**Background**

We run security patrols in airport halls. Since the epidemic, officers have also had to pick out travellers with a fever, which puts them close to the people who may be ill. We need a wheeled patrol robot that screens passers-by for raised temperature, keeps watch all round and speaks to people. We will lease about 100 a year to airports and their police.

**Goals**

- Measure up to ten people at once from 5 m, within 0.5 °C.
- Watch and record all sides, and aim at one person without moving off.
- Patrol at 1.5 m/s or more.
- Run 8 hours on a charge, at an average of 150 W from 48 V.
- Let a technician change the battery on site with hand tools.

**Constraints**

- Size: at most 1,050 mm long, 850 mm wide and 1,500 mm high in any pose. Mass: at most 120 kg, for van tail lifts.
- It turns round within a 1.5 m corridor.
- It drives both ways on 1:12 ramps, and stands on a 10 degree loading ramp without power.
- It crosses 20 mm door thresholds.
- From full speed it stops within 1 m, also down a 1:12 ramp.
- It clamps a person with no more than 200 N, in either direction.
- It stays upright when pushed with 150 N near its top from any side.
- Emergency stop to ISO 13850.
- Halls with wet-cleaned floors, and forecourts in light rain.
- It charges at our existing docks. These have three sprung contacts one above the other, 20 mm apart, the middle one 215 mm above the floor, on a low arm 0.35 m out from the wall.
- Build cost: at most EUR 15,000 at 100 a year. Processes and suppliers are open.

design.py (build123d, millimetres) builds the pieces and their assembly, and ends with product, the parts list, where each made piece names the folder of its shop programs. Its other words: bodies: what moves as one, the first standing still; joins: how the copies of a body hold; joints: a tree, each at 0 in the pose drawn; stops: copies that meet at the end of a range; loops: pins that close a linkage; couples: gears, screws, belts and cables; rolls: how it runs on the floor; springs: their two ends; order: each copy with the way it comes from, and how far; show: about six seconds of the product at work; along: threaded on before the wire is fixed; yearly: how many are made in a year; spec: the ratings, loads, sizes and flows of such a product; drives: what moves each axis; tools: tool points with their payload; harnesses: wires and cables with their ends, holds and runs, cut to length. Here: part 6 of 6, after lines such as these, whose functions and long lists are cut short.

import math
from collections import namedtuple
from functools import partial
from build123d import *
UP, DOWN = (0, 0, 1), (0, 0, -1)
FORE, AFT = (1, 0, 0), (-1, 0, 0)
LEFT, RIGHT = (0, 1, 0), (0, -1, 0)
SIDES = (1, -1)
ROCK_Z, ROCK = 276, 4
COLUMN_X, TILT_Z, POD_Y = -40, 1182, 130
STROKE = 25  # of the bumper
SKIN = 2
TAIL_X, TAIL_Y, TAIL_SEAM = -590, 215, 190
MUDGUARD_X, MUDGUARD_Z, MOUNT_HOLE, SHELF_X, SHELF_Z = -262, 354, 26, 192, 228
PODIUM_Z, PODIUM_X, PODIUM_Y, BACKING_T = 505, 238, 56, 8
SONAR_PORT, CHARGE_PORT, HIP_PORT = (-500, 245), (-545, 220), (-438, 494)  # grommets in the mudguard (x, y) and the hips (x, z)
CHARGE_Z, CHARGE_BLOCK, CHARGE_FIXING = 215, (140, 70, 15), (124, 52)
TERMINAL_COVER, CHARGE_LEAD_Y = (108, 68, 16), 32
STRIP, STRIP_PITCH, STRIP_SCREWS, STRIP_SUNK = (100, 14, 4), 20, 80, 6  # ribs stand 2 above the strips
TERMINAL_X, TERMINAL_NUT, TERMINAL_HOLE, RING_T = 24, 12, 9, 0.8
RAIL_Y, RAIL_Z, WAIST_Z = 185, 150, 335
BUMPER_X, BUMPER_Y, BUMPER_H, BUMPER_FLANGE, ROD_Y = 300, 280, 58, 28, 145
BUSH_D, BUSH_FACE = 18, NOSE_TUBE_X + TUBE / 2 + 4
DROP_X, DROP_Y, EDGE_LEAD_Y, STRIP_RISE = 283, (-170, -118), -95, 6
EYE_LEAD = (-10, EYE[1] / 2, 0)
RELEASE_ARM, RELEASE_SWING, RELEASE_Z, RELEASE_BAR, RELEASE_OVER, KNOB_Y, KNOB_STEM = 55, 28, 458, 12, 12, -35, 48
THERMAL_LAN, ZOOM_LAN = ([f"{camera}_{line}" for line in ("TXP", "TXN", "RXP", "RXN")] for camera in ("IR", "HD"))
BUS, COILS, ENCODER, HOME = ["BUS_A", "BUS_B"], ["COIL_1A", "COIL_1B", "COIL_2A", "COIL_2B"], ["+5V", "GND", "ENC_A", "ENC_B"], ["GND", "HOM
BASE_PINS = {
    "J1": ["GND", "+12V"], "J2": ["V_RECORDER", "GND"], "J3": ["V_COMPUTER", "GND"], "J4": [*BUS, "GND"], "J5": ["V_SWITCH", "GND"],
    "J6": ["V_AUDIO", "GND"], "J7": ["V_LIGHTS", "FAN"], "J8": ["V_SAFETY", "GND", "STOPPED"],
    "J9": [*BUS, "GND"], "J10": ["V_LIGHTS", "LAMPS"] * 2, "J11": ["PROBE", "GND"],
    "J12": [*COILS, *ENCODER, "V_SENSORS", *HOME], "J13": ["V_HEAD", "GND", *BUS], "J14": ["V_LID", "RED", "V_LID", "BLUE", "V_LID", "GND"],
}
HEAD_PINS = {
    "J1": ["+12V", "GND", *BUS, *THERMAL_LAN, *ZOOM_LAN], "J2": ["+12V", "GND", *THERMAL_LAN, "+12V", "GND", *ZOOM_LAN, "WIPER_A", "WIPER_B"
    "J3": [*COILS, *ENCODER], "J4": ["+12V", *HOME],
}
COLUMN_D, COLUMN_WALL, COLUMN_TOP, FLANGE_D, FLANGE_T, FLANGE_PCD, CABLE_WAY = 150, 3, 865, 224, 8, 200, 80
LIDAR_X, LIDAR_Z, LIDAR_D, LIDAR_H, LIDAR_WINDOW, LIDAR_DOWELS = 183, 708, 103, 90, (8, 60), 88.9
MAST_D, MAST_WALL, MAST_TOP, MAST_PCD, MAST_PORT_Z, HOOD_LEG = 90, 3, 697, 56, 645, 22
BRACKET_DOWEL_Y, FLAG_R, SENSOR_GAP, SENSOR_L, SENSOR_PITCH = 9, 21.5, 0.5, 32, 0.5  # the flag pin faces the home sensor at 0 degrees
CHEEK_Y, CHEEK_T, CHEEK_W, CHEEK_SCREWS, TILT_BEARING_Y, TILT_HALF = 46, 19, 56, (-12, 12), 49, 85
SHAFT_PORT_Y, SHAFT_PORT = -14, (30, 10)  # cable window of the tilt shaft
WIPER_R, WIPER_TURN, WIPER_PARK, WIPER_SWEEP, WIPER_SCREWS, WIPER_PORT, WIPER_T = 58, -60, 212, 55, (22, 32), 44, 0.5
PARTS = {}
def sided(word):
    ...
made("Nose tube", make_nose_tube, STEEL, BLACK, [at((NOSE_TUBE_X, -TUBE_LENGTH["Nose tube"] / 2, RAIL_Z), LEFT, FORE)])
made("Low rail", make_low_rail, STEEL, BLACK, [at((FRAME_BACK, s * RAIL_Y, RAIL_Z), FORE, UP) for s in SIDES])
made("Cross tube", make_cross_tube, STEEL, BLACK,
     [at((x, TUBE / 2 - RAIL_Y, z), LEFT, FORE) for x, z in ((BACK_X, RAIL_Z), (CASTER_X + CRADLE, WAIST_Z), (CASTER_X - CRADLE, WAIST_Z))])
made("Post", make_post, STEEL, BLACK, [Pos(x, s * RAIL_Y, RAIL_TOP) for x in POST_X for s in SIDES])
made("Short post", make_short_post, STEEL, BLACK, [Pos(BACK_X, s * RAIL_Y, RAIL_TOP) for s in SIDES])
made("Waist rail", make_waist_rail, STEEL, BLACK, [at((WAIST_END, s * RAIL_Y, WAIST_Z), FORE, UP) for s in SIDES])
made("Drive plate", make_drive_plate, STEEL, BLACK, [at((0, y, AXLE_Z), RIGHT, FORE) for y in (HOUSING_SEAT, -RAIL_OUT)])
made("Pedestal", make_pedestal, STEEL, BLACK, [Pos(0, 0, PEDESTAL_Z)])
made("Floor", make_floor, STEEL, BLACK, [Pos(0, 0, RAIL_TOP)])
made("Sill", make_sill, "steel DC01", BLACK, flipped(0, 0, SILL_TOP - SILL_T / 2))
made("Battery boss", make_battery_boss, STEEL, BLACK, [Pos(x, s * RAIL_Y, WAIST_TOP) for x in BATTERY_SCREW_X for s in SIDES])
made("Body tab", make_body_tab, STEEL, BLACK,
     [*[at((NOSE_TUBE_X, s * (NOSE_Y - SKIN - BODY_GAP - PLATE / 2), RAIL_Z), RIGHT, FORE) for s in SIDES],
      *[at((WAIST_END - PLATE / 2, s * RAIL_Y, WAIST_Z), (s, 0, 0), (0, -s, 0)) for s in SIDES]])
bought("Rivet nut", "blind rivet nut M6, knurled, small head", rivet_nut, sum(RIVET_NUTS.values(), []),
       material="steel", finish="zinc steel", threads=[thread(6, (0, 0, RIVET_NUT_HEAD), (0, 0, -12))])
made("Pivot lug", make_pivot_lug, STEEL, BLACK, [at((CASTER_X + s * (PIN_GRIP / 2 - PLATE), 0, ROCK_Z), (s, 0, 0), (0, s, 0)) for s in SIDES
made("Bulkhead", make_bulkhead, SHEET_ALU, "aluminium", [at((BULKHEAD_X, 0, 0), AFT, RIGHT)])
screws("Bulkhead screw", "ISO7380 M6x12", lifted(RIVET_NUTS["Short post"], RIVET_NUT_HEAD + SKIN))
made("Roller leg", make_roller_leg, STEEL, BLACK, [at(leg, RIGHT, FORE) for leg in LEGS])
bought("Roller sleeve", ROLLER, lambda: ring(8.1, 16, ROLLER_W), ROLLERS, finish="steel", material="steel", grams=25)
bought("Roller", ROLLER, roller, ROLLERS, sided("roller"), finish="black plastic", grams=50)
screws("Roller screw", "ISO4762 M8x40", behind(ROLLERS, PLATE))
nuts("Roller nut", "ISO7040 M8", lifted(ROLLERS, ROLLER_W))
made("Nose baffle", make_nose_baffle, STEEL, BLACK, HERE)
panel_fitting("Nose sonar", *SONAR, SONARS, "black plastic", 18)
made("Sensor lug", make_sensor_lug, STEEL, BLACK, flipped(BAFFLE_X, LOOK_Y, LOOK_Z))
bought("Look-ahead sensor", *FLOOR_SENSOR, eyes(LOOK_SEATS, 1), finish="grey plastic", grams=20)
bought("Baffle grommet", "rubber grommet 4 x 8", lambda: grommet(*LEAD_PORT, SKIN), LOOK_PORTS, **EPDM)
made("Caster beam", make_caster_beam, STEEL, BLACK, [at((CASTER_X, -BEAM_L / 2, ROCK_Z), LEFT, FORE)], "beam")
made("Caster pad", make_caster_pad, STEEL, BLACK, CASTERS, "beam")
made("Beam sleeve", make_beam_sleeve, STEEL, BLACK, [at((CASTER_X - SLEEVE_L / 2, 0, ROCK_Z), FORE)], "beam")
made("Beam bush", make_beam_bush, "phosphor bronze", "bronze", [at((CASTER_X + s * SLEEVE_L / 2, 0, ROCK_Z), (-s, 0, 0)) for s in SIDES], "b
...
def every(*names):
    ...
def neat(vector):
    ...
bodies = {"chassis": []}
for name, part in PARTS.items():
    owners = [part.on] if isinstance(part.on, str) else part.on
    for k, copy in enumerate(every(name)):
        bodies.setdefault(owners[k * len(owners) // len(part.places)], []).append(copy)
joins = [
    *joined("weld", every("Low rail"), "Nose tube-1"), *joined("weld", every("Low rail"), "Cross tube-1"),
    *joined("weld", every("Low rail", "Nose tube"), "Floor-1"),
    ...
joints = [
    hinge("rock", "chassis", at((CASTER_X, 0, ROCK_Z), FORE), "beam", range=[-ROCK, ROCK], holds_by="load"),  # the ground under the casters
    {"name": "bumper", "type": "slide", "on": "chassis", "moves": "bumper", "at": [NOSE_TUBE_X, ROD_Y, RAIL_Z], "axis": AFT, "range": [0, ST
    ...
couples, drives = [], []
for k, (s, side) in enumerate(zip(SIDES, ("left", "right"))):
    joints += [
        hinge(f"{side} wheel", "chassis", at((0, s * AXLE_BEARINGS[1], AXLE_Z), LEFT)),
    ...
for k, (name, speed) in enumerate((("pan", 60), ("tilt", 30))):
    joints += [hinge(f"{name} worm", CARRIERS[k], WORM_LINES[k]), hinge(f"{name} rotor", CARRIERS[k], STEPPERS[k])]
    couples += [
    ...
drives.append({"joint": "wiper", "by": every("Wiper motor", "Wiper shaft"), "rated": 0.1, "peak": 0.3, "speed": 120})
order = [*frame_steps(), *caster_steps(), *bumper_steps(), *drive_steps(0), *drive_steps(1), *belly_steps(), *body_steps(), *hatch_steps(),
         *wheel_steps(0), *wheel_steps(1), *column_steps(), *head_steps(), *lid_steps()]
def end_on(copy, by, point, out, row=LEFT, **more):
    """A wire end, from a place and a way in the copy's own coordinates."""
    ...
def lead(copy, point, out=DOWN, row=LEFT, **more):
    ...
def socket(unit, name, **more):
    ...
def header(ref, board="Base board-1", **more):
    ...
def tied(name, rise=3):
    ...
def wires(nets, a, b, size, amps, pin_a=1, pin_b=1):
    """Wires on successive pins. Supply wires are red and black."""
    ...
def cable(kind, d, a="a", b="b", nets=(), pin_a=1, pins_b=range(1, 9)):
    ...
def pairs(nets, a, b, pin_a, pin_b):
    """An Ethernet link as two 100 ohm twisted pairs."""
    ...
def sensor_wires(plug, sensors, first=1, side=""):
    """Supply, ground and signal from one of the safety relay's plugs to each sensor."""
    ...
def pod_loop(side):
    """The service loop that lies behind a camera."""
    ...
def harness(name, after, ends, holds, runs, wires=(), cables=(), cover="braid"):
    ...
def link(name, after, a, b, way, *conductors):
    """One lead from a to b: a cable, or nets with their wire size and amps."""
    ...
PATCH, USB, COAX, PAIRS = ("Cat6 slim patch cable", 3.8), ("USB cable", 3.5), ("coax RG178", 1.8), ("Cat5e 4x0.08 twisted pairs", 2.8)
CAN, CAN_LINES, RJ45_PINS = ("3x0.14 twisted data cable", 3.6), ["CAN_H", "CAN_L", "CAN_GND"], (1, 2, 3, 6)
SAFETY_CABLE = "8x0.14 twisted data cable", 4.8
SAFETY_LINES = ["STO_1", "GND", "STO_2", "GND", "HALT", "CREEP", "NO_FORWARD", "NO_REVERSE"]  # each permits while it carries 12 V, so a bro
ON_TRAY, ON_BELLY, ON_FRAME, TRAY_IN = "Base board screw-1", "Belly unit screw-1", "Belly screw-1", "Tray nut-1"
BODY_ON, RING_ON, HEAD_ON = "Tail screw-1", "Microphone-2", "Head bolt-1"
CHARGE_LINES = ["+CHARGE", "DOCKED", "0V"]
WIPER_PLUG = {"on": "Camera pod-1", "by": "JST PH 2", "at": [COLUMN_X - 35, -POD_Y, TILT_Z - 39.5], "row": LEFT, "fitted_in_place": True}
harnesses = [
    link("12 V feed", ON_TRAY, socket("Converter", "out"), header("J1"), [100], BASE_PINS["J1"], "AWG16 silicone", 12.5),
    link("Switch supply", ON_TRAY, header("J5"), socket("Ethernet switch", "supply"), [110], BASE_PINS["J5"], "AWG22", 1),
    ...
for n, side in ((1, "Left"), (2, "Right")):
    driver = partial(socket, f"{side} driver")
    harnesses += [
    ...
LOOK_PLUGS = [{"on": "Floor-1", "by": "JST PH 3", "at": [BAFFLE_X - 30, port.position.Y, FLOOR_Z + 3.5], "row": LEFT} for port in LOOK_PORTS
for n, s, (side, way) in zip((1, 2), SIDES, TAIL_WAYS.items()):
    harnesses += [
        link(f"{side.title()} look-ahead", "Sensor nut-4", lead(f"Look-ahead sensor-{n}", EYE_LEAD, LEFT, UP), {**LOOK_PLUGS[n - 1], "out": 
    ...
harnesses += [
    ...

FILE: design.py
    harness("Charge", "Charge block screw-1",
            {"fuse": socket("Fuse box", "dock", after=TRAY_IN),
             **{f"strip {k}": end_on(f"Terminal screw-{k + 1}", "ring M4", (0, 0, -STRIP[2] - TERMINAL_NUT), UP) | {"out": LEFT, "row": FORE} for k in range(3)}},
            {"tray": tied("tray left", 4) | {"after": TRAY_IN}, "mudguard": tied("charge", 4) | {"after": BODY_ON}, "tail": tied("tail", 4)},
            [["fuse", 85, "tray", 140, "mudguard", 265, *[(*CHARGE_PORT, MUDGUARD_Z + z) for z in (10, -10)], (-565, 185, 290), "tail"],
             *[["tail", length, (TAIL_X + 8, CHARGE_LEAD_Y, CHARGE_Z + TERMINAL_COVER[1] / 2), f"strip {k}"] for k, length in enumerate((170, 150, 140))]],
            [wire for k, net in enumerate(CHARGE_LINES) for wire in wires([net], "fuse", f"strip {k}", *(("AWG20", 0.1) if k == 1 else ("AWG14 silicone", 10)), k + 1)]),
    harness("Nose sonars", ON_FRAME,
            {**{f"ahead {n}": end_on(f"Nose sonar-{n}", "JST ZH 3", (0, 0, -14), DOWN) for n in (1, 2, 3)}, "relay": socket("Safety relay", "ahead", after=TRAY_IN),
             **{f"floor {n}": {**plug, "out": AFT, "mates": f"{side} look-ahead.b"} for n, side, plug in zip((1, 2), ("Left", "Right"), LOOK_PLUGS)}},
            {"left": tied("floor left"), "right": tied("floor right"), "front": tied("sonar front"), "rear": tied("sonar rear")},
            [["ahead 1", 160, "left", 245, (195, 0, 176), (192, -62, 190), (182, -130, 184), "right", 240, (130, -165, 290), "front", 225, "rear", 115, "relay"],
             ["ahead 2", 195, "right"], ["ahead 3", 85, "right"], ["floor 1", 110, "left"], ["floor 2", 38, "right"]],
            sensor_wires("relay", ["ahead 1", "ahead 2", "ahead 3", "floor 1", "floor 2"])),
    harness("Control", ON_FRAME,
            {**{f"{side} driver": socket(f"{side.title()} driver", "safety") for side in ("left", "right")}, "contactor": socket("Contactor", "coil"),
             **{name: socket("Safety relay", name, after=TRAY_IN) for name in ("left", "right", "coil")}},
            {"front": tied("control front", 5), "rear": tied("control rear", 5)},
            [["right driver", 310, (165, -120, 330), "front", 220, "rear", 120, "right"], ["left driver", 440, (165, 20, 330), (160, -120, 405), "front"],
             ["contactor", 335, (185, -60, 320), (165, -140, 400), "front"], ["rear", 135, "left"], ["rear", 145, "coil"]],
            wires(["+COIL", "GND", "MIRROR_1", "MIRROR_2"], "coil", "contactor", "AWG24", 0.4),
            [cable(*SAFETY_CABLE, side, f"{side} driver", SAFETY_LINES) for side in ("left", "right")]),
    harness("Bumper", ON_FRAME,
            {"edge": end_on("Touch strip-1", "JST PH 2", (-5, EDGE_LEAD_Y, -STRIP_RISE), AFT), **{f"drop {n}": end_on(f"Drop sensor-{n}", "JST ZH 3", (0, 0, -9), DOWN) for n in (1, 2)},
             **{f"track {n}": lead(f"Track sensor-{n}", EYE_LEAD, LEFT, UP) for n in (1, 2)}, "relay": socket("Safety relay", "bumper", after=TRAY_IN)},
            {"carrier": tied("carrier"), "floor": tied("floor"), "front": tied("bumper front"), "rear": tied("bumper rear"),
             "left": tied("track 1", 2), "right": tied("track 2", 2)},
            [["edge", 60, "carrier", 205, (245, 20, 165), "floor", 260, (170, -160, 270), "front", 235, "rear", 110, "relay"],
             ["drop 1", 150, "carrier"], ["drop 2", 90, "carrier"], ["track 1", 75, "left", 270, "carrier"], ["track 2", 75, "right", 145, "carrier"]],
            [*wires(["EDGE_1", "EDGE_2"], "edge", "relay", "AWG24 flex", 0.01), *sensor_wires("relay", ["drop 1", "drop 2", "track 1", "track 2"], 3)]),
    harness("Nose", "Speaker nut-1",
            {**{f"lamp {n}": end_on(f"Lamp-{n}", "JST XH 2", (0, 0, -14), DOWN) for n in (1, 2)},
             **{f"speaker {n}": end_on(f"Speaker-{n}", "spade 2.8", (0, 0, 26), UP, pitch=10) for n in (1, 2)},
             "board": header("J10", after=TRAY_IN), "amplifier": socket("Amplifier", "speakers", after=TRAY_IN)},
            {name: tied(name, 2.5) for name in ("nose right", "nose left", "side front", "side rear", "vent")},
            [["lamp 2", 160, "nose right", 180, "nose left", 190, "side front", 210, "side rear", 125, "vent", 155, "amplifier"], ["speaker 2", 115, "nose right"],
             ["lamp 1", 165, "side front"], ["speaker 1", 195, "side front"], ["vent", 205, (-190, 160, 470), "board"]],
            [wire for n in (1, 2) for wire in wires(BASE_PINS["J10"][:2], "board", f"lamp {n}", "AWG24", 0.35, 2 * n - 1)
             + wires([f"SPEAKER_{n}P", f"SPEAKER_{n}N"], "amplifier", f"speaker {n}", "AWG22", 1.5, 2 * n - 1)]),
    link("Fan", TRAY_IN, lead("Fan-1", (-40, 0, -12), AFT), header("J7"), [225, (-250, 200, 465), (-215, 120, 440)], BASE_PINS["J7"], "AWG24", 0.2),
    link("Air probe", "Cowl screw-1", lead("Air probe-1", (0, 0, -14)), header("J11"), [135, "deck", 195, (-158, 98, 538)], BASE_PINS["J11"], "AWG26", 0.01),
    harness("Lidar", "Mast screw-6", {"a": lead("Lidar base-1", (-61, 0, 0)), "b": socket("Ethernet switch", "lidar", fitted_in_place=True)},
            {"port": {"by": "Mast grommet-1", "at": [LIDAR_X - MAST_D / 2 + 2.5, 0, MAST_PORT_Z], "along": FORE}, "pedestal": tied("pedestal right")},
            [["a", 79, (115, 0, 668), "port", 565, (LIDAR_X, 0, 600), (LIDAR_X, 0, PODIUM_Z), (168, 0, 455), (100, -5, 445), (-20, -70, 485), "pedestal", 265, "b"]],
            cables=[cable("Cat5e outdoor cable", 5)], cover=None),
    harness("Camera ring", RING_ON,
            {**{f"camera {n}": lead(f"Ring camera-{n}", (0, 0, -27)) for n in (1, 2, 3, 4)}, **{f"video {n}": socket("Recorder", f"video {n}") for n in (1, 2, 3, 4)},
             **{f"microphone {n}": lead(f"Microphone-{n}", (0, 0, -15)) for n in (1, 2)}, "amplifier": socket("Amplifier", "microphones")},
            {"fork": {"at": [COLUMN_X + 15, 0, COLUMN_TOP - 15], "along": UP},
             "wall": {"by": "tape", "on": "Column-1", "at": [COLUMN_X + COLUMN_D / 2 - 6.5, 0, COLUMN_TOP - 130], "along": UP},
             "pedestal": tied("pedestal left"), "tail": {"at": [-110, -45, 270], "along": UP}},
            [["camera 1", 95, "fork"], ["camera 2", 100, "fork"], ["camera 3", 110, "fork"], ["camera 4", 100, "fork"], ["microphone 1", 100, "fork"], ["microphone 2", 110, "fork"],
             ["fork", 135, "wall", 335, (COLUMN_X + 5, 15, 540), "pedestal", 280, (-155, 25, 440), (-145, 10, 350), "tail"], ["pedestal", 175, "amplifier"],
             *[["tail", 95, f"video {n}"] for n in (1, 2, 3, 4)]],
            cables=[*[cable(*COAX, f"camera {n}", f"video {n}") for n in (1, 2, 3, 4)],
                    *[cable("2x0.08 screened cable", 2, "amplifier", f"microphone {n}", [f"MIC_{n}", "GND"], 2 * n - 1) for n in (1, 2)]]),
    harness("Head tail", "Base screw-1",
            {"ring": lead("Slip ring stator-1", (0, 0, 0), pitch=0.5), "motor": lead("Stepper-1", (0, 0, -50)), "home": lead("Home sensor-1", (0, 0, SENSOR_L), UP),
             "bus": header("J13", after=HEAD_ON), "pan": header("J12", after=HEAD_ON),
             **{name: socket("Ethernet switch", name, after=HEAD_ON) for name in ("thermal", "zoom")}},
            {"grip": tied("pan motor", 4), "fork": {"at": [COLUMN_X - 18, 20, 925], "along": UP}, "pedestal": tied("pedestal middle", 4)},
            [["ring", 39, "grip", 66, "fork"], ["motor", 80, "fork"], ["home", 165, (COLUMN_X - 15, 63, 1035), (COLUMN_X - 27, 58, 1005), (COLUMN_X - 38, 45, 970), "fork"],
             ["fork", 510, (COLUMN_X - 5, -12, 545), "pedestal"],
             ["pedestal", 145, "bus"], ["pedestal", 155, "pan"], ["pedestal", 275, "thermal"], ["pedestal", 265, "zoom"]],
            [*wires(BASE_PINS["J13"][:2], "bus", "ring", "AWG24", 1.8), *wires(BUS, "bus", "ring", "AWG26", 0.05, 3, 3), *wires(COILS, "pan", "motor", "AWG26", 1.35),
             *wires(ENCODER, "pan", "motor", "AWG28", 0.03, 5, 5), *wires(BASE_PINS["J12"][8:], "pan", "home", "AWG26", 0.02, 9)],
            [cable(*PAIRS, "ring", "thermal", THERMAL_LAN, 5, RJ45_PINS), cable(*PAIRS, "ring", "zoom", ZOOM_LAN, 9, RJ45_PINS)]),
    harness("Slip ring", "Base screw-1", {"ring": lead("Slip ring rotor-1", (0, 0, 33), UP, pitch=0.4), "board": header("J1", "Head board-1", fitted_in_place=True)}, {},
            [["ring", 125, (COLUMN_X, 0, 1100), (COLUMN_X - 20, 3, 1114), (COLUMN_X - 42, 4, 1113), "board"]],
            [*wires(HEAD_PINS["J1"][:2], "ring", "board", "AWG24 PTFE", 1.8), *wires(BUS, "ring", "board", "AWG28 PTFE", 0.05, 3, 3)],
            [*pairs(THERMAL_LAN, "ring", "board", 5, 5), *pairs(ZOOM_LAN, "ring", "board", 9, 9)], cover="twisted"),
    harness("Tilt motor", "Head board screw-1", {"motor": lead("Stepper-2", (0, 0, -50)), "board": header("J3", "Head board-1")}, {},
            [["motor", 65, (COLUMN_X - 32, -23, 1125), (COLUMN_X - 42, -25, 1113), "board"]],
            [*wires(COILS, "board", "motor", "AWG26", 1.35), *wires(ENCODER, "board", "motor", "AWG28", 0.03, 5, 5)], cover="twisted"),
    link("Tilt home", "Head board screw-1", lead("Home sensor-2", (0, 0, SENSOR_L), UP), header("J4", "Head board-1"), [80, (COLUMN_X - 42, 35, 1113)], HEAD_PINS["J4"], "AWG26", 0.02),
    harness("Pods", "Head board screw-1",
            {"board": header("J2", "Head board-1", fitted_in_place=True), "thermal": end_on("Thermal core-1", "JST GH 6", (0, 0, -80), DOWN),
             "zoom": end_on("Zoom camera-1", "JST GH 6", (0, 0, -108), DOWN), "wiper": {**WIPER_PLUG, "out": AFT, "mates": "Wiper lead.b", "after": "Pod set screw-1"}},
            {"window": {"by": "Shaft grommet-1", "at": [COLUMN_X, SHAFT_PORT_Y, TILT_Z + 9.5], "along": UP}},
            [["board", 150, (COLUMN_X - 35, 10, 1225), "window"],
             ["window", 290, (COLUMN_X, 10, TILT_Z), (COLUMN_X, TILT_HALF, TILT_Z), *pod_loop(1), "thermal"],
             ["window", 260, (COLUMN_X, -35, TILT_Z), (COLUMN_X, -TILT_HALF, TILT_Z), *pod_loop(-1), "zoom"],
             ["window", 225, (COLUMN_X, -35, TILT_Z - 2), (COLUMN_X, -TILT_HALF, TILT_Z - 2), (COLUMN_X - 85, -105, TILT_Z - 18), "wiper"]],
            [*wires(HEAD_PINS["J2"][:2], "board", "thermal", "AWG26 flex", 0.25), *wires(HEAD_PINS["J2"][6:8], "board", "zoom", "AWG26 flex", 0.45, 7),
             *wires(HEAD_PINS["J2"][12:], "board", "wiper", "AWG26 flex", 0.15, 13)],
            [*pairs(THERMAL_LAN, "board", "thermal", 3, 3), *pairs(ZOOM_LAN, "board", "zoom", 9, 3)], cover="twisted"),
    link("Wiper lead", "Wiper case screw-1", lead("Wiper motor-1", (0, 0, -26), pitch=3), {**WIPER_PLUG, "out": FORE},
         [125, *[tuple(neat((WIPER_CASE * Pos(r, 0, WIPER_PORT)).position)) for r in (50, 39)]], HEAD_PINS["J2"][12:], "AWG26 flex", 0.15),
    link("Left aerial", "Router nut-1", lead("Antenna foot-1", (0, 0, -14)), socket("Router", "left"), [165], cable(*COAX)),
    link("Right aerial", "Router nut-1", lead("Antenna foot-2", (0, 0, -14)), socket("Router", "right"), [205], cable(*COAX)),
    link("Satellite aerial", "Router nut-1", lead("Satellite antenna-1", (0, 0, -14)), socket("Router", "gnss"), [160], cable(*COAX)),
    link("Wi-Fi aerial", "Router nut-1", lead("Whip-1", (0, 0, -9)), socket("Router", "wifi"), [240], cable(*COAX)),
    link("Router patch", HEAD_ON, socket("Ethernet switch", "router"), socket("Router", "lan"), [480, (-365, -20, 480), (-345, -90, 515), (-280, -40, 490)], cable(*PATCH)),
    harness("Lid", "Router nut-1",
            {**{colour: end_on(f"{colour} flasher base-1", "JST XH 2", (0, 0, 0), DOWN) for colour in ("Red", "Blue")},
             "stop": end_on("Stop button-1", "ferrule", (0, 0, -36), DOWN, pitch=5), "reset": end_on("Reset button-1", "spade 2.8", (0, 0, -22), DOWN, pitch=7),
             "router": socket("Router", "supply"), "board": header("J14", after="@lid"), "relay": socket("Safety relay", "stop", after="@lid")},
            {"front": tied("lid front"), "rear": tied("lid rear", 2), "left": tied("lid left", 2.5)},
            [["board", 480, (-200, -40, 470), (-260, -60, 500), (-200, -110, 540), "front", 175, "rear", 160, "Red"], ["rear", 140, "Blue"],
             ["front", 195, (-320, -20, 555), "router"], ["relay", 460, (-300, -160, 480), (-230, -185, 505), (-190, -130, 555), "front"],
             ["stop", 160, "left", 210, "front"], ["reset", 130, "left"]],
            [*[wire for k, end in enumerate(("Red", "Blue", "router")) for wire in wires(BASE_PINS["J14"][2 * k:2 * k + 2], "board", end, "AWG24", 0.7, 2 * k + 1)],
             *wires(["STOP_11", "STOP_12", "STOP_21", "STOP_22"], "relay", "stop", "AWG22", 0.05), *wires(["RESET_1", "RESET_2"], "relay", "reset", "AWG22", 0.05, 5)]),
]

if __name__ == "__main__":
    assembly = Compound(children=[
        *copies("Nose tube"),  # Nose tube
        *copies("Low rail"),  # Low rail
        *copies("Cross tube"),  # Cross tube
        *copies("Post"),  # Post
        *copies("Short post"),  # Short post
        *copies("Waist rail"),  # Waist rail
        *copies("Drive plate"),  # Drive plate
        *copies("Pedestal"),  # Pedestal
        *copies("Floor"),  # Floor
        *copies("Sill"),  # Sill
        *copies("Battery boss"),  # Battery boss
        *copies("Body tab"),  # Body tab
        *copies("Rivet nut"),  # Rivet nut
        *copies("Pivot lug"),  # Pivot lug
        *copies("Bulkhead"),  # Bulkhead
        *copies("Bulkhead screw"),  # Bulkhead screw
        *copies("Roller leg"),  # Roller leg
        *copies("Roller sleeve"),  # Roller sleeve
        *copies("Roller"),  # Roller
        *copies("Roller screw"),  # Roller screw
        *copies("Roller nut"),  # Roller nut
        *copies("Nose baffle"),  # Nose baffle
        *copies("Nose sonar"),  # Nose sonar
        *copies("Nose sonar nut"),  # Nose sonar nut
        *copies("Sensor lug"),  # Sensor lug
        *copies("Look-ahead sensor"),  # Look-ahead sensor
        *copies("Baffle grommet"),  # Baffle grommet
        *copies("Caster beam"),  # Caster beam
        *copies("Caster pad"),  # Caster pad
        *copies("Beam sleeve"),  # Beam sleeve
        *copies("Beam bush"),  # Beam bush
        *copies("Beam pin"),  # Beam pin
        *copies("Pin washer"),  # Pin washer
        *copies("Pin nut"),  # Pin nut
        *copies("Beam buffer"),  # Beam buffer
        *copies("Caster plate"),  # Caster plate
        *copies("Caster fork"),  # Caster fork
        *copies("Caster hub"),  # Caster hub
        *copies("Caster tyre"),  # Caster tyre
        *copies("Caster screw"),  # Caster screw
        *copies("Caster nut"),  # Caster nut
        *copies("Axle housing"),  # Axle housing
        *copies("Axle"),  # Axle
        *copies("Axle spacer"),  # Axle spacer
        *copies("Hub washer"),  # Hub washer
        *copies("Coupling"),  # Coupling
        *copies("Rim"),  # Rim
        *copies("Splash disc"),  # Splash disc
        *copies("Hub cap"),  # Hub cap
        *copies("Cap seal"),  # Cap seal
        *copies("Tyre"),  # Tyre
        *copies("Axle bearing outer"),  # Axle bearing outer
        *copies("Axle bearing inner"),  # Axle bearing inner
        *copies("Axle circlip"),  # Axle circlip
        *copies("Housing circlip"),  # Housing circlip
        *copies("Axle seal"),  # Axle seal
        *copies("Stub key"),  # Stub key
        *copies("Hub key"),  # Hub key
        *copies("Coupling screw"),  # Coupling screw
        *copies("Wheel washer"),  # Wheel washer
        *copies("Wheel nut"),  # Wheel nut
        *copies("Disc screw"),  # Disc screw
        *copies("Housing screw"),  # Housing screw
        *copies("Reducer case"),  # Reducer case
        *copies("Reducer output"),  # Reducer output
        *copies("Reducer input"),  # Reducer input
        *copies("Input screw"),  # Input screw
        *copies("Reducer screw"),  # Reducer screw
        *copies("Drive stator"),  # Drive stator
        *copies("Drive rotor"),  # Drive rotor
        *copies("Drive brake"),  # Drive brake
        *copies("Drive encoder"),  # Drive encoder
        *copies("Servo screw"),  # Servo screw
        *copies("Release lever"),  # Release lever
        *copies("Release rod"),  # Release rod
        *copies("Release clip"),  # Release clip
        *copies("Release knob"),  # Release knob
        *copies("Bumper bush"),  # Bumper bush
        *copies("Bumper rod"),  # Bumper rod
        *copies("Bumper spring"),  # Bumper spring
        *copies("Bumper carrier"),  # Bumper carrier
        *copies("Rod cushion"),  # Rod cushion
        *copies("Carrier washer"),  # Carrier washer
        *copies("Carrier screw"),  # Carrier screw
        *copies("Rod washer"),  # Rod washer
        *copies("Rod nut"),  # Rod nut
        *copies("Touch strip"),  # Touch strip
        *copies("Drop sensor"),  # Drop sensor
        *copies("Drop sensor nut"),  # Drop sensor nut
        *copies("Track sensor"),  # Track sensor
        *copies("Track stud"),  # Track stud
        *copies("Track sensor nut"),  # Track sensor nut
        *copies("Battery"),  # Battery
        *copies("Battery plate"),  # Battery plate
        *copies("Pack screw"),  # Pack screw
        *copies("Computer plate"),  # Computer plate
        *copies("Battery plate washer"),  # Battery plate washer
        *copies("Battery plate screw"),  # Battery plate screw
        *copies("Computer plate washer"),  # Computer plate washer
        *copies("Computer plate screw"),  # Computer plate screw
        *copies("Computer clinch nut"),  # Computer clinch nut
        *copies("Computer screw"),  # Computer screw
        *copies("Tray mount"),  # Tray mount
        *copies("Tray"),  # Tray
        *copies("Tray nut"),  # Tray nut
        *copies("Tray clinch nut"),  # Tray clinch nut
        *copies("Board clinch nut"),  # Board clinch nut
        *copies("Computer"),  # Computer
        *copies("Recorder"),  # Recorder
        *copies("Ethernet switch"),  # Ethernet switch
        *copies("Converter"),  # Converter
        *copies("Safety relay"),  # Safety relay
        *copies("Amplifier"),  # Amplifier
        *copies("Left driver"),  # Left driver
        *copies("Right driver"),  # Right driver
        *copies("Contactor"),  # Contactor
        *copies("Fuse box"),  # Fuse box
        *copies("Inertial unit"),  # Inertial unit
        *copies("Tray screw"),  # Tray screw
        *copies("Belly plate"),  # Belly plate
        *copies("Belly clinch nut"),  # Belly clinch nut
        *copies("Belly unit screw"),  # Belly unit screw
        *copies("Floor nut"),  # Floor nut
        *copies("Belly screw"),  # Belly screw
        *copies("Base spacer"),  # Base spacer
        *copies("Base board"),  # Base board
        *copies("Base board screw"),  # Base board screw
        *copies("Deck"),  # Deck
        *copies("Left side"),  # Left side
        *copies("Right side"),  # Right side
        *copies("Rear panel"),  # Rear panel
        *copies("Podium"),  # Podium
        *copies("Cowl"),  # Cowl
        *copies("Prow"),  # Prow
        *copies("Lid"),  # Lid
        *copies("Lid tail"),  # Lid tail
        *copies("Lid rib"),  # Lid rib
        *copies("Guard"),  # Guard
        *copies("Mudguard"),  # Mudguard
        *copies("Vent wall"),  # Vent wall
        *copies("Nose shelf"),  # Nose shelf
        *copies("Podium plate"),  # Podium plate
        *copies("Hatch trim"),  # Hatch trim
        *copies("Sill tape"),  # Sill tape
        *copies("Hip tape"),  # Hip tape
        *copies("Mudguard tape"),  # Mudguard tape
        *copies("Mudguard ring"),  # Mudguard ring
        *copies("Axle gaiter"),  # Axle gaiter
        *copies("Sensor grommet"),  # Sensor grommet
        *copies("Charge grommet"),  # Charge grommet
        *copies("Guard screw"),  # Guard screw
        *copies("Body shim"),  # Body shim
        *copies("Body washer"),  # Body washer
        *copies("Tail screw"),  # Tail screw
        *copies("Deck screw"),  # Deck screw
        *copies("Lamp"),  # Lamp
        *copies("Lamp nut"),  # Lamp nut
        *copies("Speaker"),  # Speaker
        *copies("Speaker stud"),  # Speaker stud
        *copies("Speaker nut"),  # Speaker nut
        *copies("Fan"),  # Fan
        *copies("Fan screw"),  # Fan screw
        *copies("Fan nut"),  # Fan nut
        *copies("Key switch"),  # Key switch
        *copies("Key switch nut"),  # Key switch nut
        *copies("Tail sonar"),  # Tail sonar
        *copies("Tail sonar nut"),  # Tail sonar nut
        *copies("Hip sonar"),  # Hip sonar
        *copies("Hip sonar nut"),  # Hip sonar nut
        *copies("Tail drop sensor"),  # Tail drop sensor
        *copies("Sensor screw"),  # Sensor screw
        *copies("Sensor nut"),  # Sensor nut
        *copies("Charge block"),  # Charge block
        *copies("Charge strip"),  # Charge strip
        *copies("Strip screw"),  # Strip screw
        *copies("Strip nut"),  # Strip nut
        *copies("Terminal screw"),  # Terminal screw
        *copies("Terminal nut"),  # Terminal nut
        *copies("Terminal washer"),  # Terminal washer
        *copies("Terminal lock nut"),  # Terminal lock nut
        *copies("Charge block screw"),  # Charge block screw
        *copies("Terminal cover"),  # Terminal cover
        *copies("Terminal cover screw"),  # Terminal cover screw
        *copies("Collar"),  # Collar
        *copies("Lug"),  # Lug
        *copies("Prow lug"),  # Prow lug
        *copies("Lug nut"),  # Lug nut
        *copies("Lug shim"),  # Lug shim
        *copies("Cowl washer"),  # Cowl washer
        *copies("Cowl screw"),  # Cowl screw
        *copies("Lid washer"),  # Lid washer
        *copies("Lid screw"),  # Lid screw
        *copies("Red flasher base"),  # Red flasher base
        *copies("Red flasher rim"),  # Red flasher rim
        *copies("Red flasher"),  # Red flasher
        *copies("Blue flasher base"),  # Blue flasher base
        *copies("Blue flasher rim"),  # Blue flasher rim
        *copies("Blue flasher"),  # Blue flasher
        *copies("Flasher nut"),  # Flasher nut
        *copies("Antenna foot"),  # Antenna foot
        *copies("Antenna foot nut"),  # Antenna foot nut
        *copies("Antenna"),  # Antenna
        *copies("Whip"),  # Whip
        *copies("Whip nut"),  # Whip nut
        *copies("Satellite antenna"),  # Satellite antenna
        *copies("Satellite antenna nut"),  # Satellite antenna nut
        *copies("Air probe"),  # Air probe
        *copies("Air probe nut"),  # Air probe nut
        *copies("Router"),  # Router
        *copies("Router screw"),  # Router screw
        *copies("Router nut"),  # Router nut
        *copies("Stop button"),  # Stop button
        *copies("Stop button nut"),  # Stop button nut
        *copies("Reset button"),  # Reset button
        *copies("Reset button nut"),  # Reset button nut
        *copies("Column flange"),  # Column flange
        *copies("Column"),  # Column
        *copies("Flange dowel"),  # Flange dowel
        *copies("Flange washer"),  # Flange washer
        *copies("Flange screw"),  # Flange screw
        *copies("Collar seal"),  # Collar seal
        *copies("Camera ring"),  # Camera ring
        *copies("Column screw"),  # Column screw
        *copies("Ring camera"),  # Ring camera
        *copies("Microphone"),  # Microphone
        *copies("Fitting screw"),  # Fitting screw
        *copies("Mast foot"),  # Mast foot
        *copies("Mast"),  # Mast
        *copies("Lidar seat"),  # Lidar seat
        *copies("Lidar hood"),  # Lidar hood
        *copies("Mast foot screw"),  # Mast foot screw
        *copies("Mast screw"),  # Mast screw
        *copies("Mast grommet"),  # Mast grommet
        *copies("Lidar base"),  # Lidar base
        *copies("Lidar window"),  # Lidar window
        *copies("Lidar screw"),  # Lidar screw
        *copies("Lidar dowel"),  # Lidar dowel
        *copies("Hood screw"),  # Hood screw
        *copies("Worm bracket"),  # Worm bracket
        *copies("Worm"),  # Worm
        *copies("Worm wheel"),  # Worm wheel
        *copies("Motor plate"),  # Motor plate
        *copies("Worm bearing outer"),  # Worm bearing outer
        *copies("Worm bearing inner"),  # Worm bearing inner
        *copies("Worm clip"),  # Worm clip
        *copies("Wheel set screw"),  # Wheel set screw
        *copies("Motor plate screw"),  # Motor plate screw
        *copies("Stepper"),  # Stepper
        *copies("Stepper rotor"),  # Stepper rotor
        *copies("Stepper screw"),  # Stepper screw
        *copies("Worm pulley"),  # Worm pulley
        *copies("Worm pulley screw"),  # Worm pulley screw
        *copies("Motor pulley"),  # Motor pulley
        *copies("Motor pulley screw"),  # Motor pulley screw
        *copies("Belt"),  # Belt
        *copies("Home sensor"),  # Home sensor
        *copies("Home sensor nut"),  # Home sensor nut
        *copies("Flag pin"),  # Flag pin
        *copies("Bracket dowel"),  # Bracket dowel
        *copies("Head foot"),  # Head foot
        *copies("Pan base"),  # Pan base
        *copies("Pan spacer"),  # Pan spacer
        *copies("Pan inner spacer"),  # Pan inner spacer
        *copies("Pan shaft"),  # Pan shaft
        *copies("Turntable"),  # Turntable
        *copies("Pan bearing outer"),  # Pan bearing outer
        *copies("Pan bearing inner"),  # Pan bearing inner
        *copies("Pan circlip"),  # Pan circlip
        *copies("Base circlip"),  # Base circlip
        *copies("Pan seal"),  # Pan seal
        *copies("Head bolt"),  # Head bolt
        *copies("Base screw"),  # Base screw
        *copies("Pan bracket screw"),  # Pan bracket screw
        *copies("Access plug"),  # Access plug
        *copies("Turntable screw"),  # Turntable screw
        *copies("Foot dowel"),  # Foot dowel
        *copies("Cheek dowel"),  # Cheek dowel
        *copies("Slip ring stator"),  # Slip ring stator
        *copies("Slip ring rotor"),  # Slip ring rotor
        *copies("Slip ring bush"),  # Slip ring bush
        *copies("Slip ring screw"),  # Slip ring screw
        *copies("Cheek"),  # Cheek
        *copies("Tilt stop pin"),  # Tilt stop pin
        *copies("Tilt shaft"),  # Tilt shaft
        *copies("Head shell"),  # Head shell
        *copies("Crown tape"),  # Crown tape
        *copies("Side tape"),  # Side tape
        *copies("Head board"),  # Head board
        *copies("Shaft grommet"),  # Shaft grommet
        *copies("Tilt bearing outer"),  # Tilt bearing outer
        *copies("Tilt bearing inner"),  # Tilt bearing inner
        *copies("Tilt circlip"),  # Tilt circlip
        *copies("Tilt seal"),  # Tilt seal
        *copies("Cheek screw"),  # Cheek screw
        *copies("Tilt bracket screw"),  # Tilt bracket screw
        *copies("Head spacer"),  # Head spacer
        *copies("Head board screw"),  # Head board screw
        *copies("Shell screw"),  # Shell screw
        *copies("Thermal pod"),  # Thermal pod
        *copies("Camera pod"),  # Camera pod
        *copies("Left shield"),  # Left shield
        *copies("Right shield"),  # Right shield
        *copies("Bezel"),  # Bezel
        *copies("Sled"),  # Sled
        *copies("Pod set screw"),  # Pod set screw
        *copies("Shield screw"),  # Shield screw
        *copies("Bezel screw"),  # Bezel screw
        *copies("Sled screw"),  # Sled screw
        *copies("Camera screw"),  # Camera screw
        *copies("Bezel seal"),  # Bezel seal
        *copies("Pod seal"),  # Pod seal
        *copies("Germanium window"),  # Germanium window
        *copies("Glass window"),  # Glass window
        *copies("Thermal core"),  # Thermal core
        *copies("Zoom camera"),  # Zoom camera
        *copies("Wiper case"),  # Wiper case
        *copies("Wiper case screw"),  # Wiper case screw
        *copies("Wiper grommet"),  # Wiper grommet
        *copies("Wiper motor"),  # Wiper motor
        *copies("Wiper shaft"),  # Wiper shaft
        *copies("Wiper seal"),  # Wiper seal
        *copies("Wiper hub"),  # Wiper hub
        *copies("Wiper set screw"),  # Wiper set screw
        *copies("Wiper arm"),  # Wiper arm
        *copies("Wiper blade"),  # Wiper blade
        *copies("Blade holder"),  # Blade holder
        *copies("Wiper arm screw"),  # Wiper arm screw
        *copies("Blade screw"),  # Blade screw
        *copies("Tie mount"),  # Tie mount
    ])

product = {
    "name": "Temperature screening patrol robot",
    "yearly": 100,
    "pieces": {name: part.entry for name, part in PARTS.items()},
    "bodies": bodies,
    "joins": joins,
    "joints": joints,
    "loops": [{"between": ["release rod", "right release"], "at": neat(LEVER_PINS[1].position), "axis": UP}],
    "couples": couples,
    "drives": drives,
    "tools": [{"on": "Bezel-1", "at": neat(BEZELS[0].position), "payload_kg": 0}],  # it carries nothing but its own sensors
    "stops": [
        {"joint": "rock", "at": ROCK, "between": ["Caster beam-1", "Beam buffer-1"]},
        {"joint": "rock", "at": -ROCK, "between": ["Caster beam-1", "Beam buffer-2"]},
        {"joint": "bumper", "at": 0, "between": ["Rod washer-1", "Nose tube-1"]},
        {"joint": "bumper", "at": STROKE, "between": ["Bumper rod-1", "Bumper bush-1"]},
        *[{"joint": "wiper", "at": angle, "between": ["Wiper hub-1", "Wiper case-1"]} for angle in (0, WIPER_SWEEP)],
        *[{"joint": "left release", "at": angle, "between": ["Release lever-1", "Drive brake-1"]} for angle in (0, RELEASE_SWING)],
    ],
    "springs": [{"copy": copy, "from": ["chassis", [BUSH_FACE, s * ROD_Y, RAIL_Z]], "to": ["bumper", [BUMPER_X - SKIN, s * ROD_Y, RAIL_Z]]}
                for copy, s in zip(every("Bumper spring"), SIDES)],
    "rolls": {"along": FORE, "wheels": [list(wheel) for wheel in zip(WHEELS + sided("caster wheel"), every("Tyre", "Caster tyre"))]},
    "harnesses": harnesses,
    "order": order,
    "show": [
        {"move": {"roll": 500, "pan": -50}, "seconds": 1.6},
        {"move": {"pan": 45, "tilt": 20}, "seconds": 1.8},
        {"light": True, "seconds": 0.4},
        {"move": {"tilt": -15, "wiper": WIPER_SWEEP}, "seconds": 1.2},
        {"move": {"roll": 900, "pan": 0, "tilt": 0, "wiper": 0}, "seconds": 1.5},
    ],
    "spec": {
        "size": [938, 668, 1254],
        "grams": 90000,
        "volts": 48,
        "watts": 150,
        "run_hours": 8,
    },
}
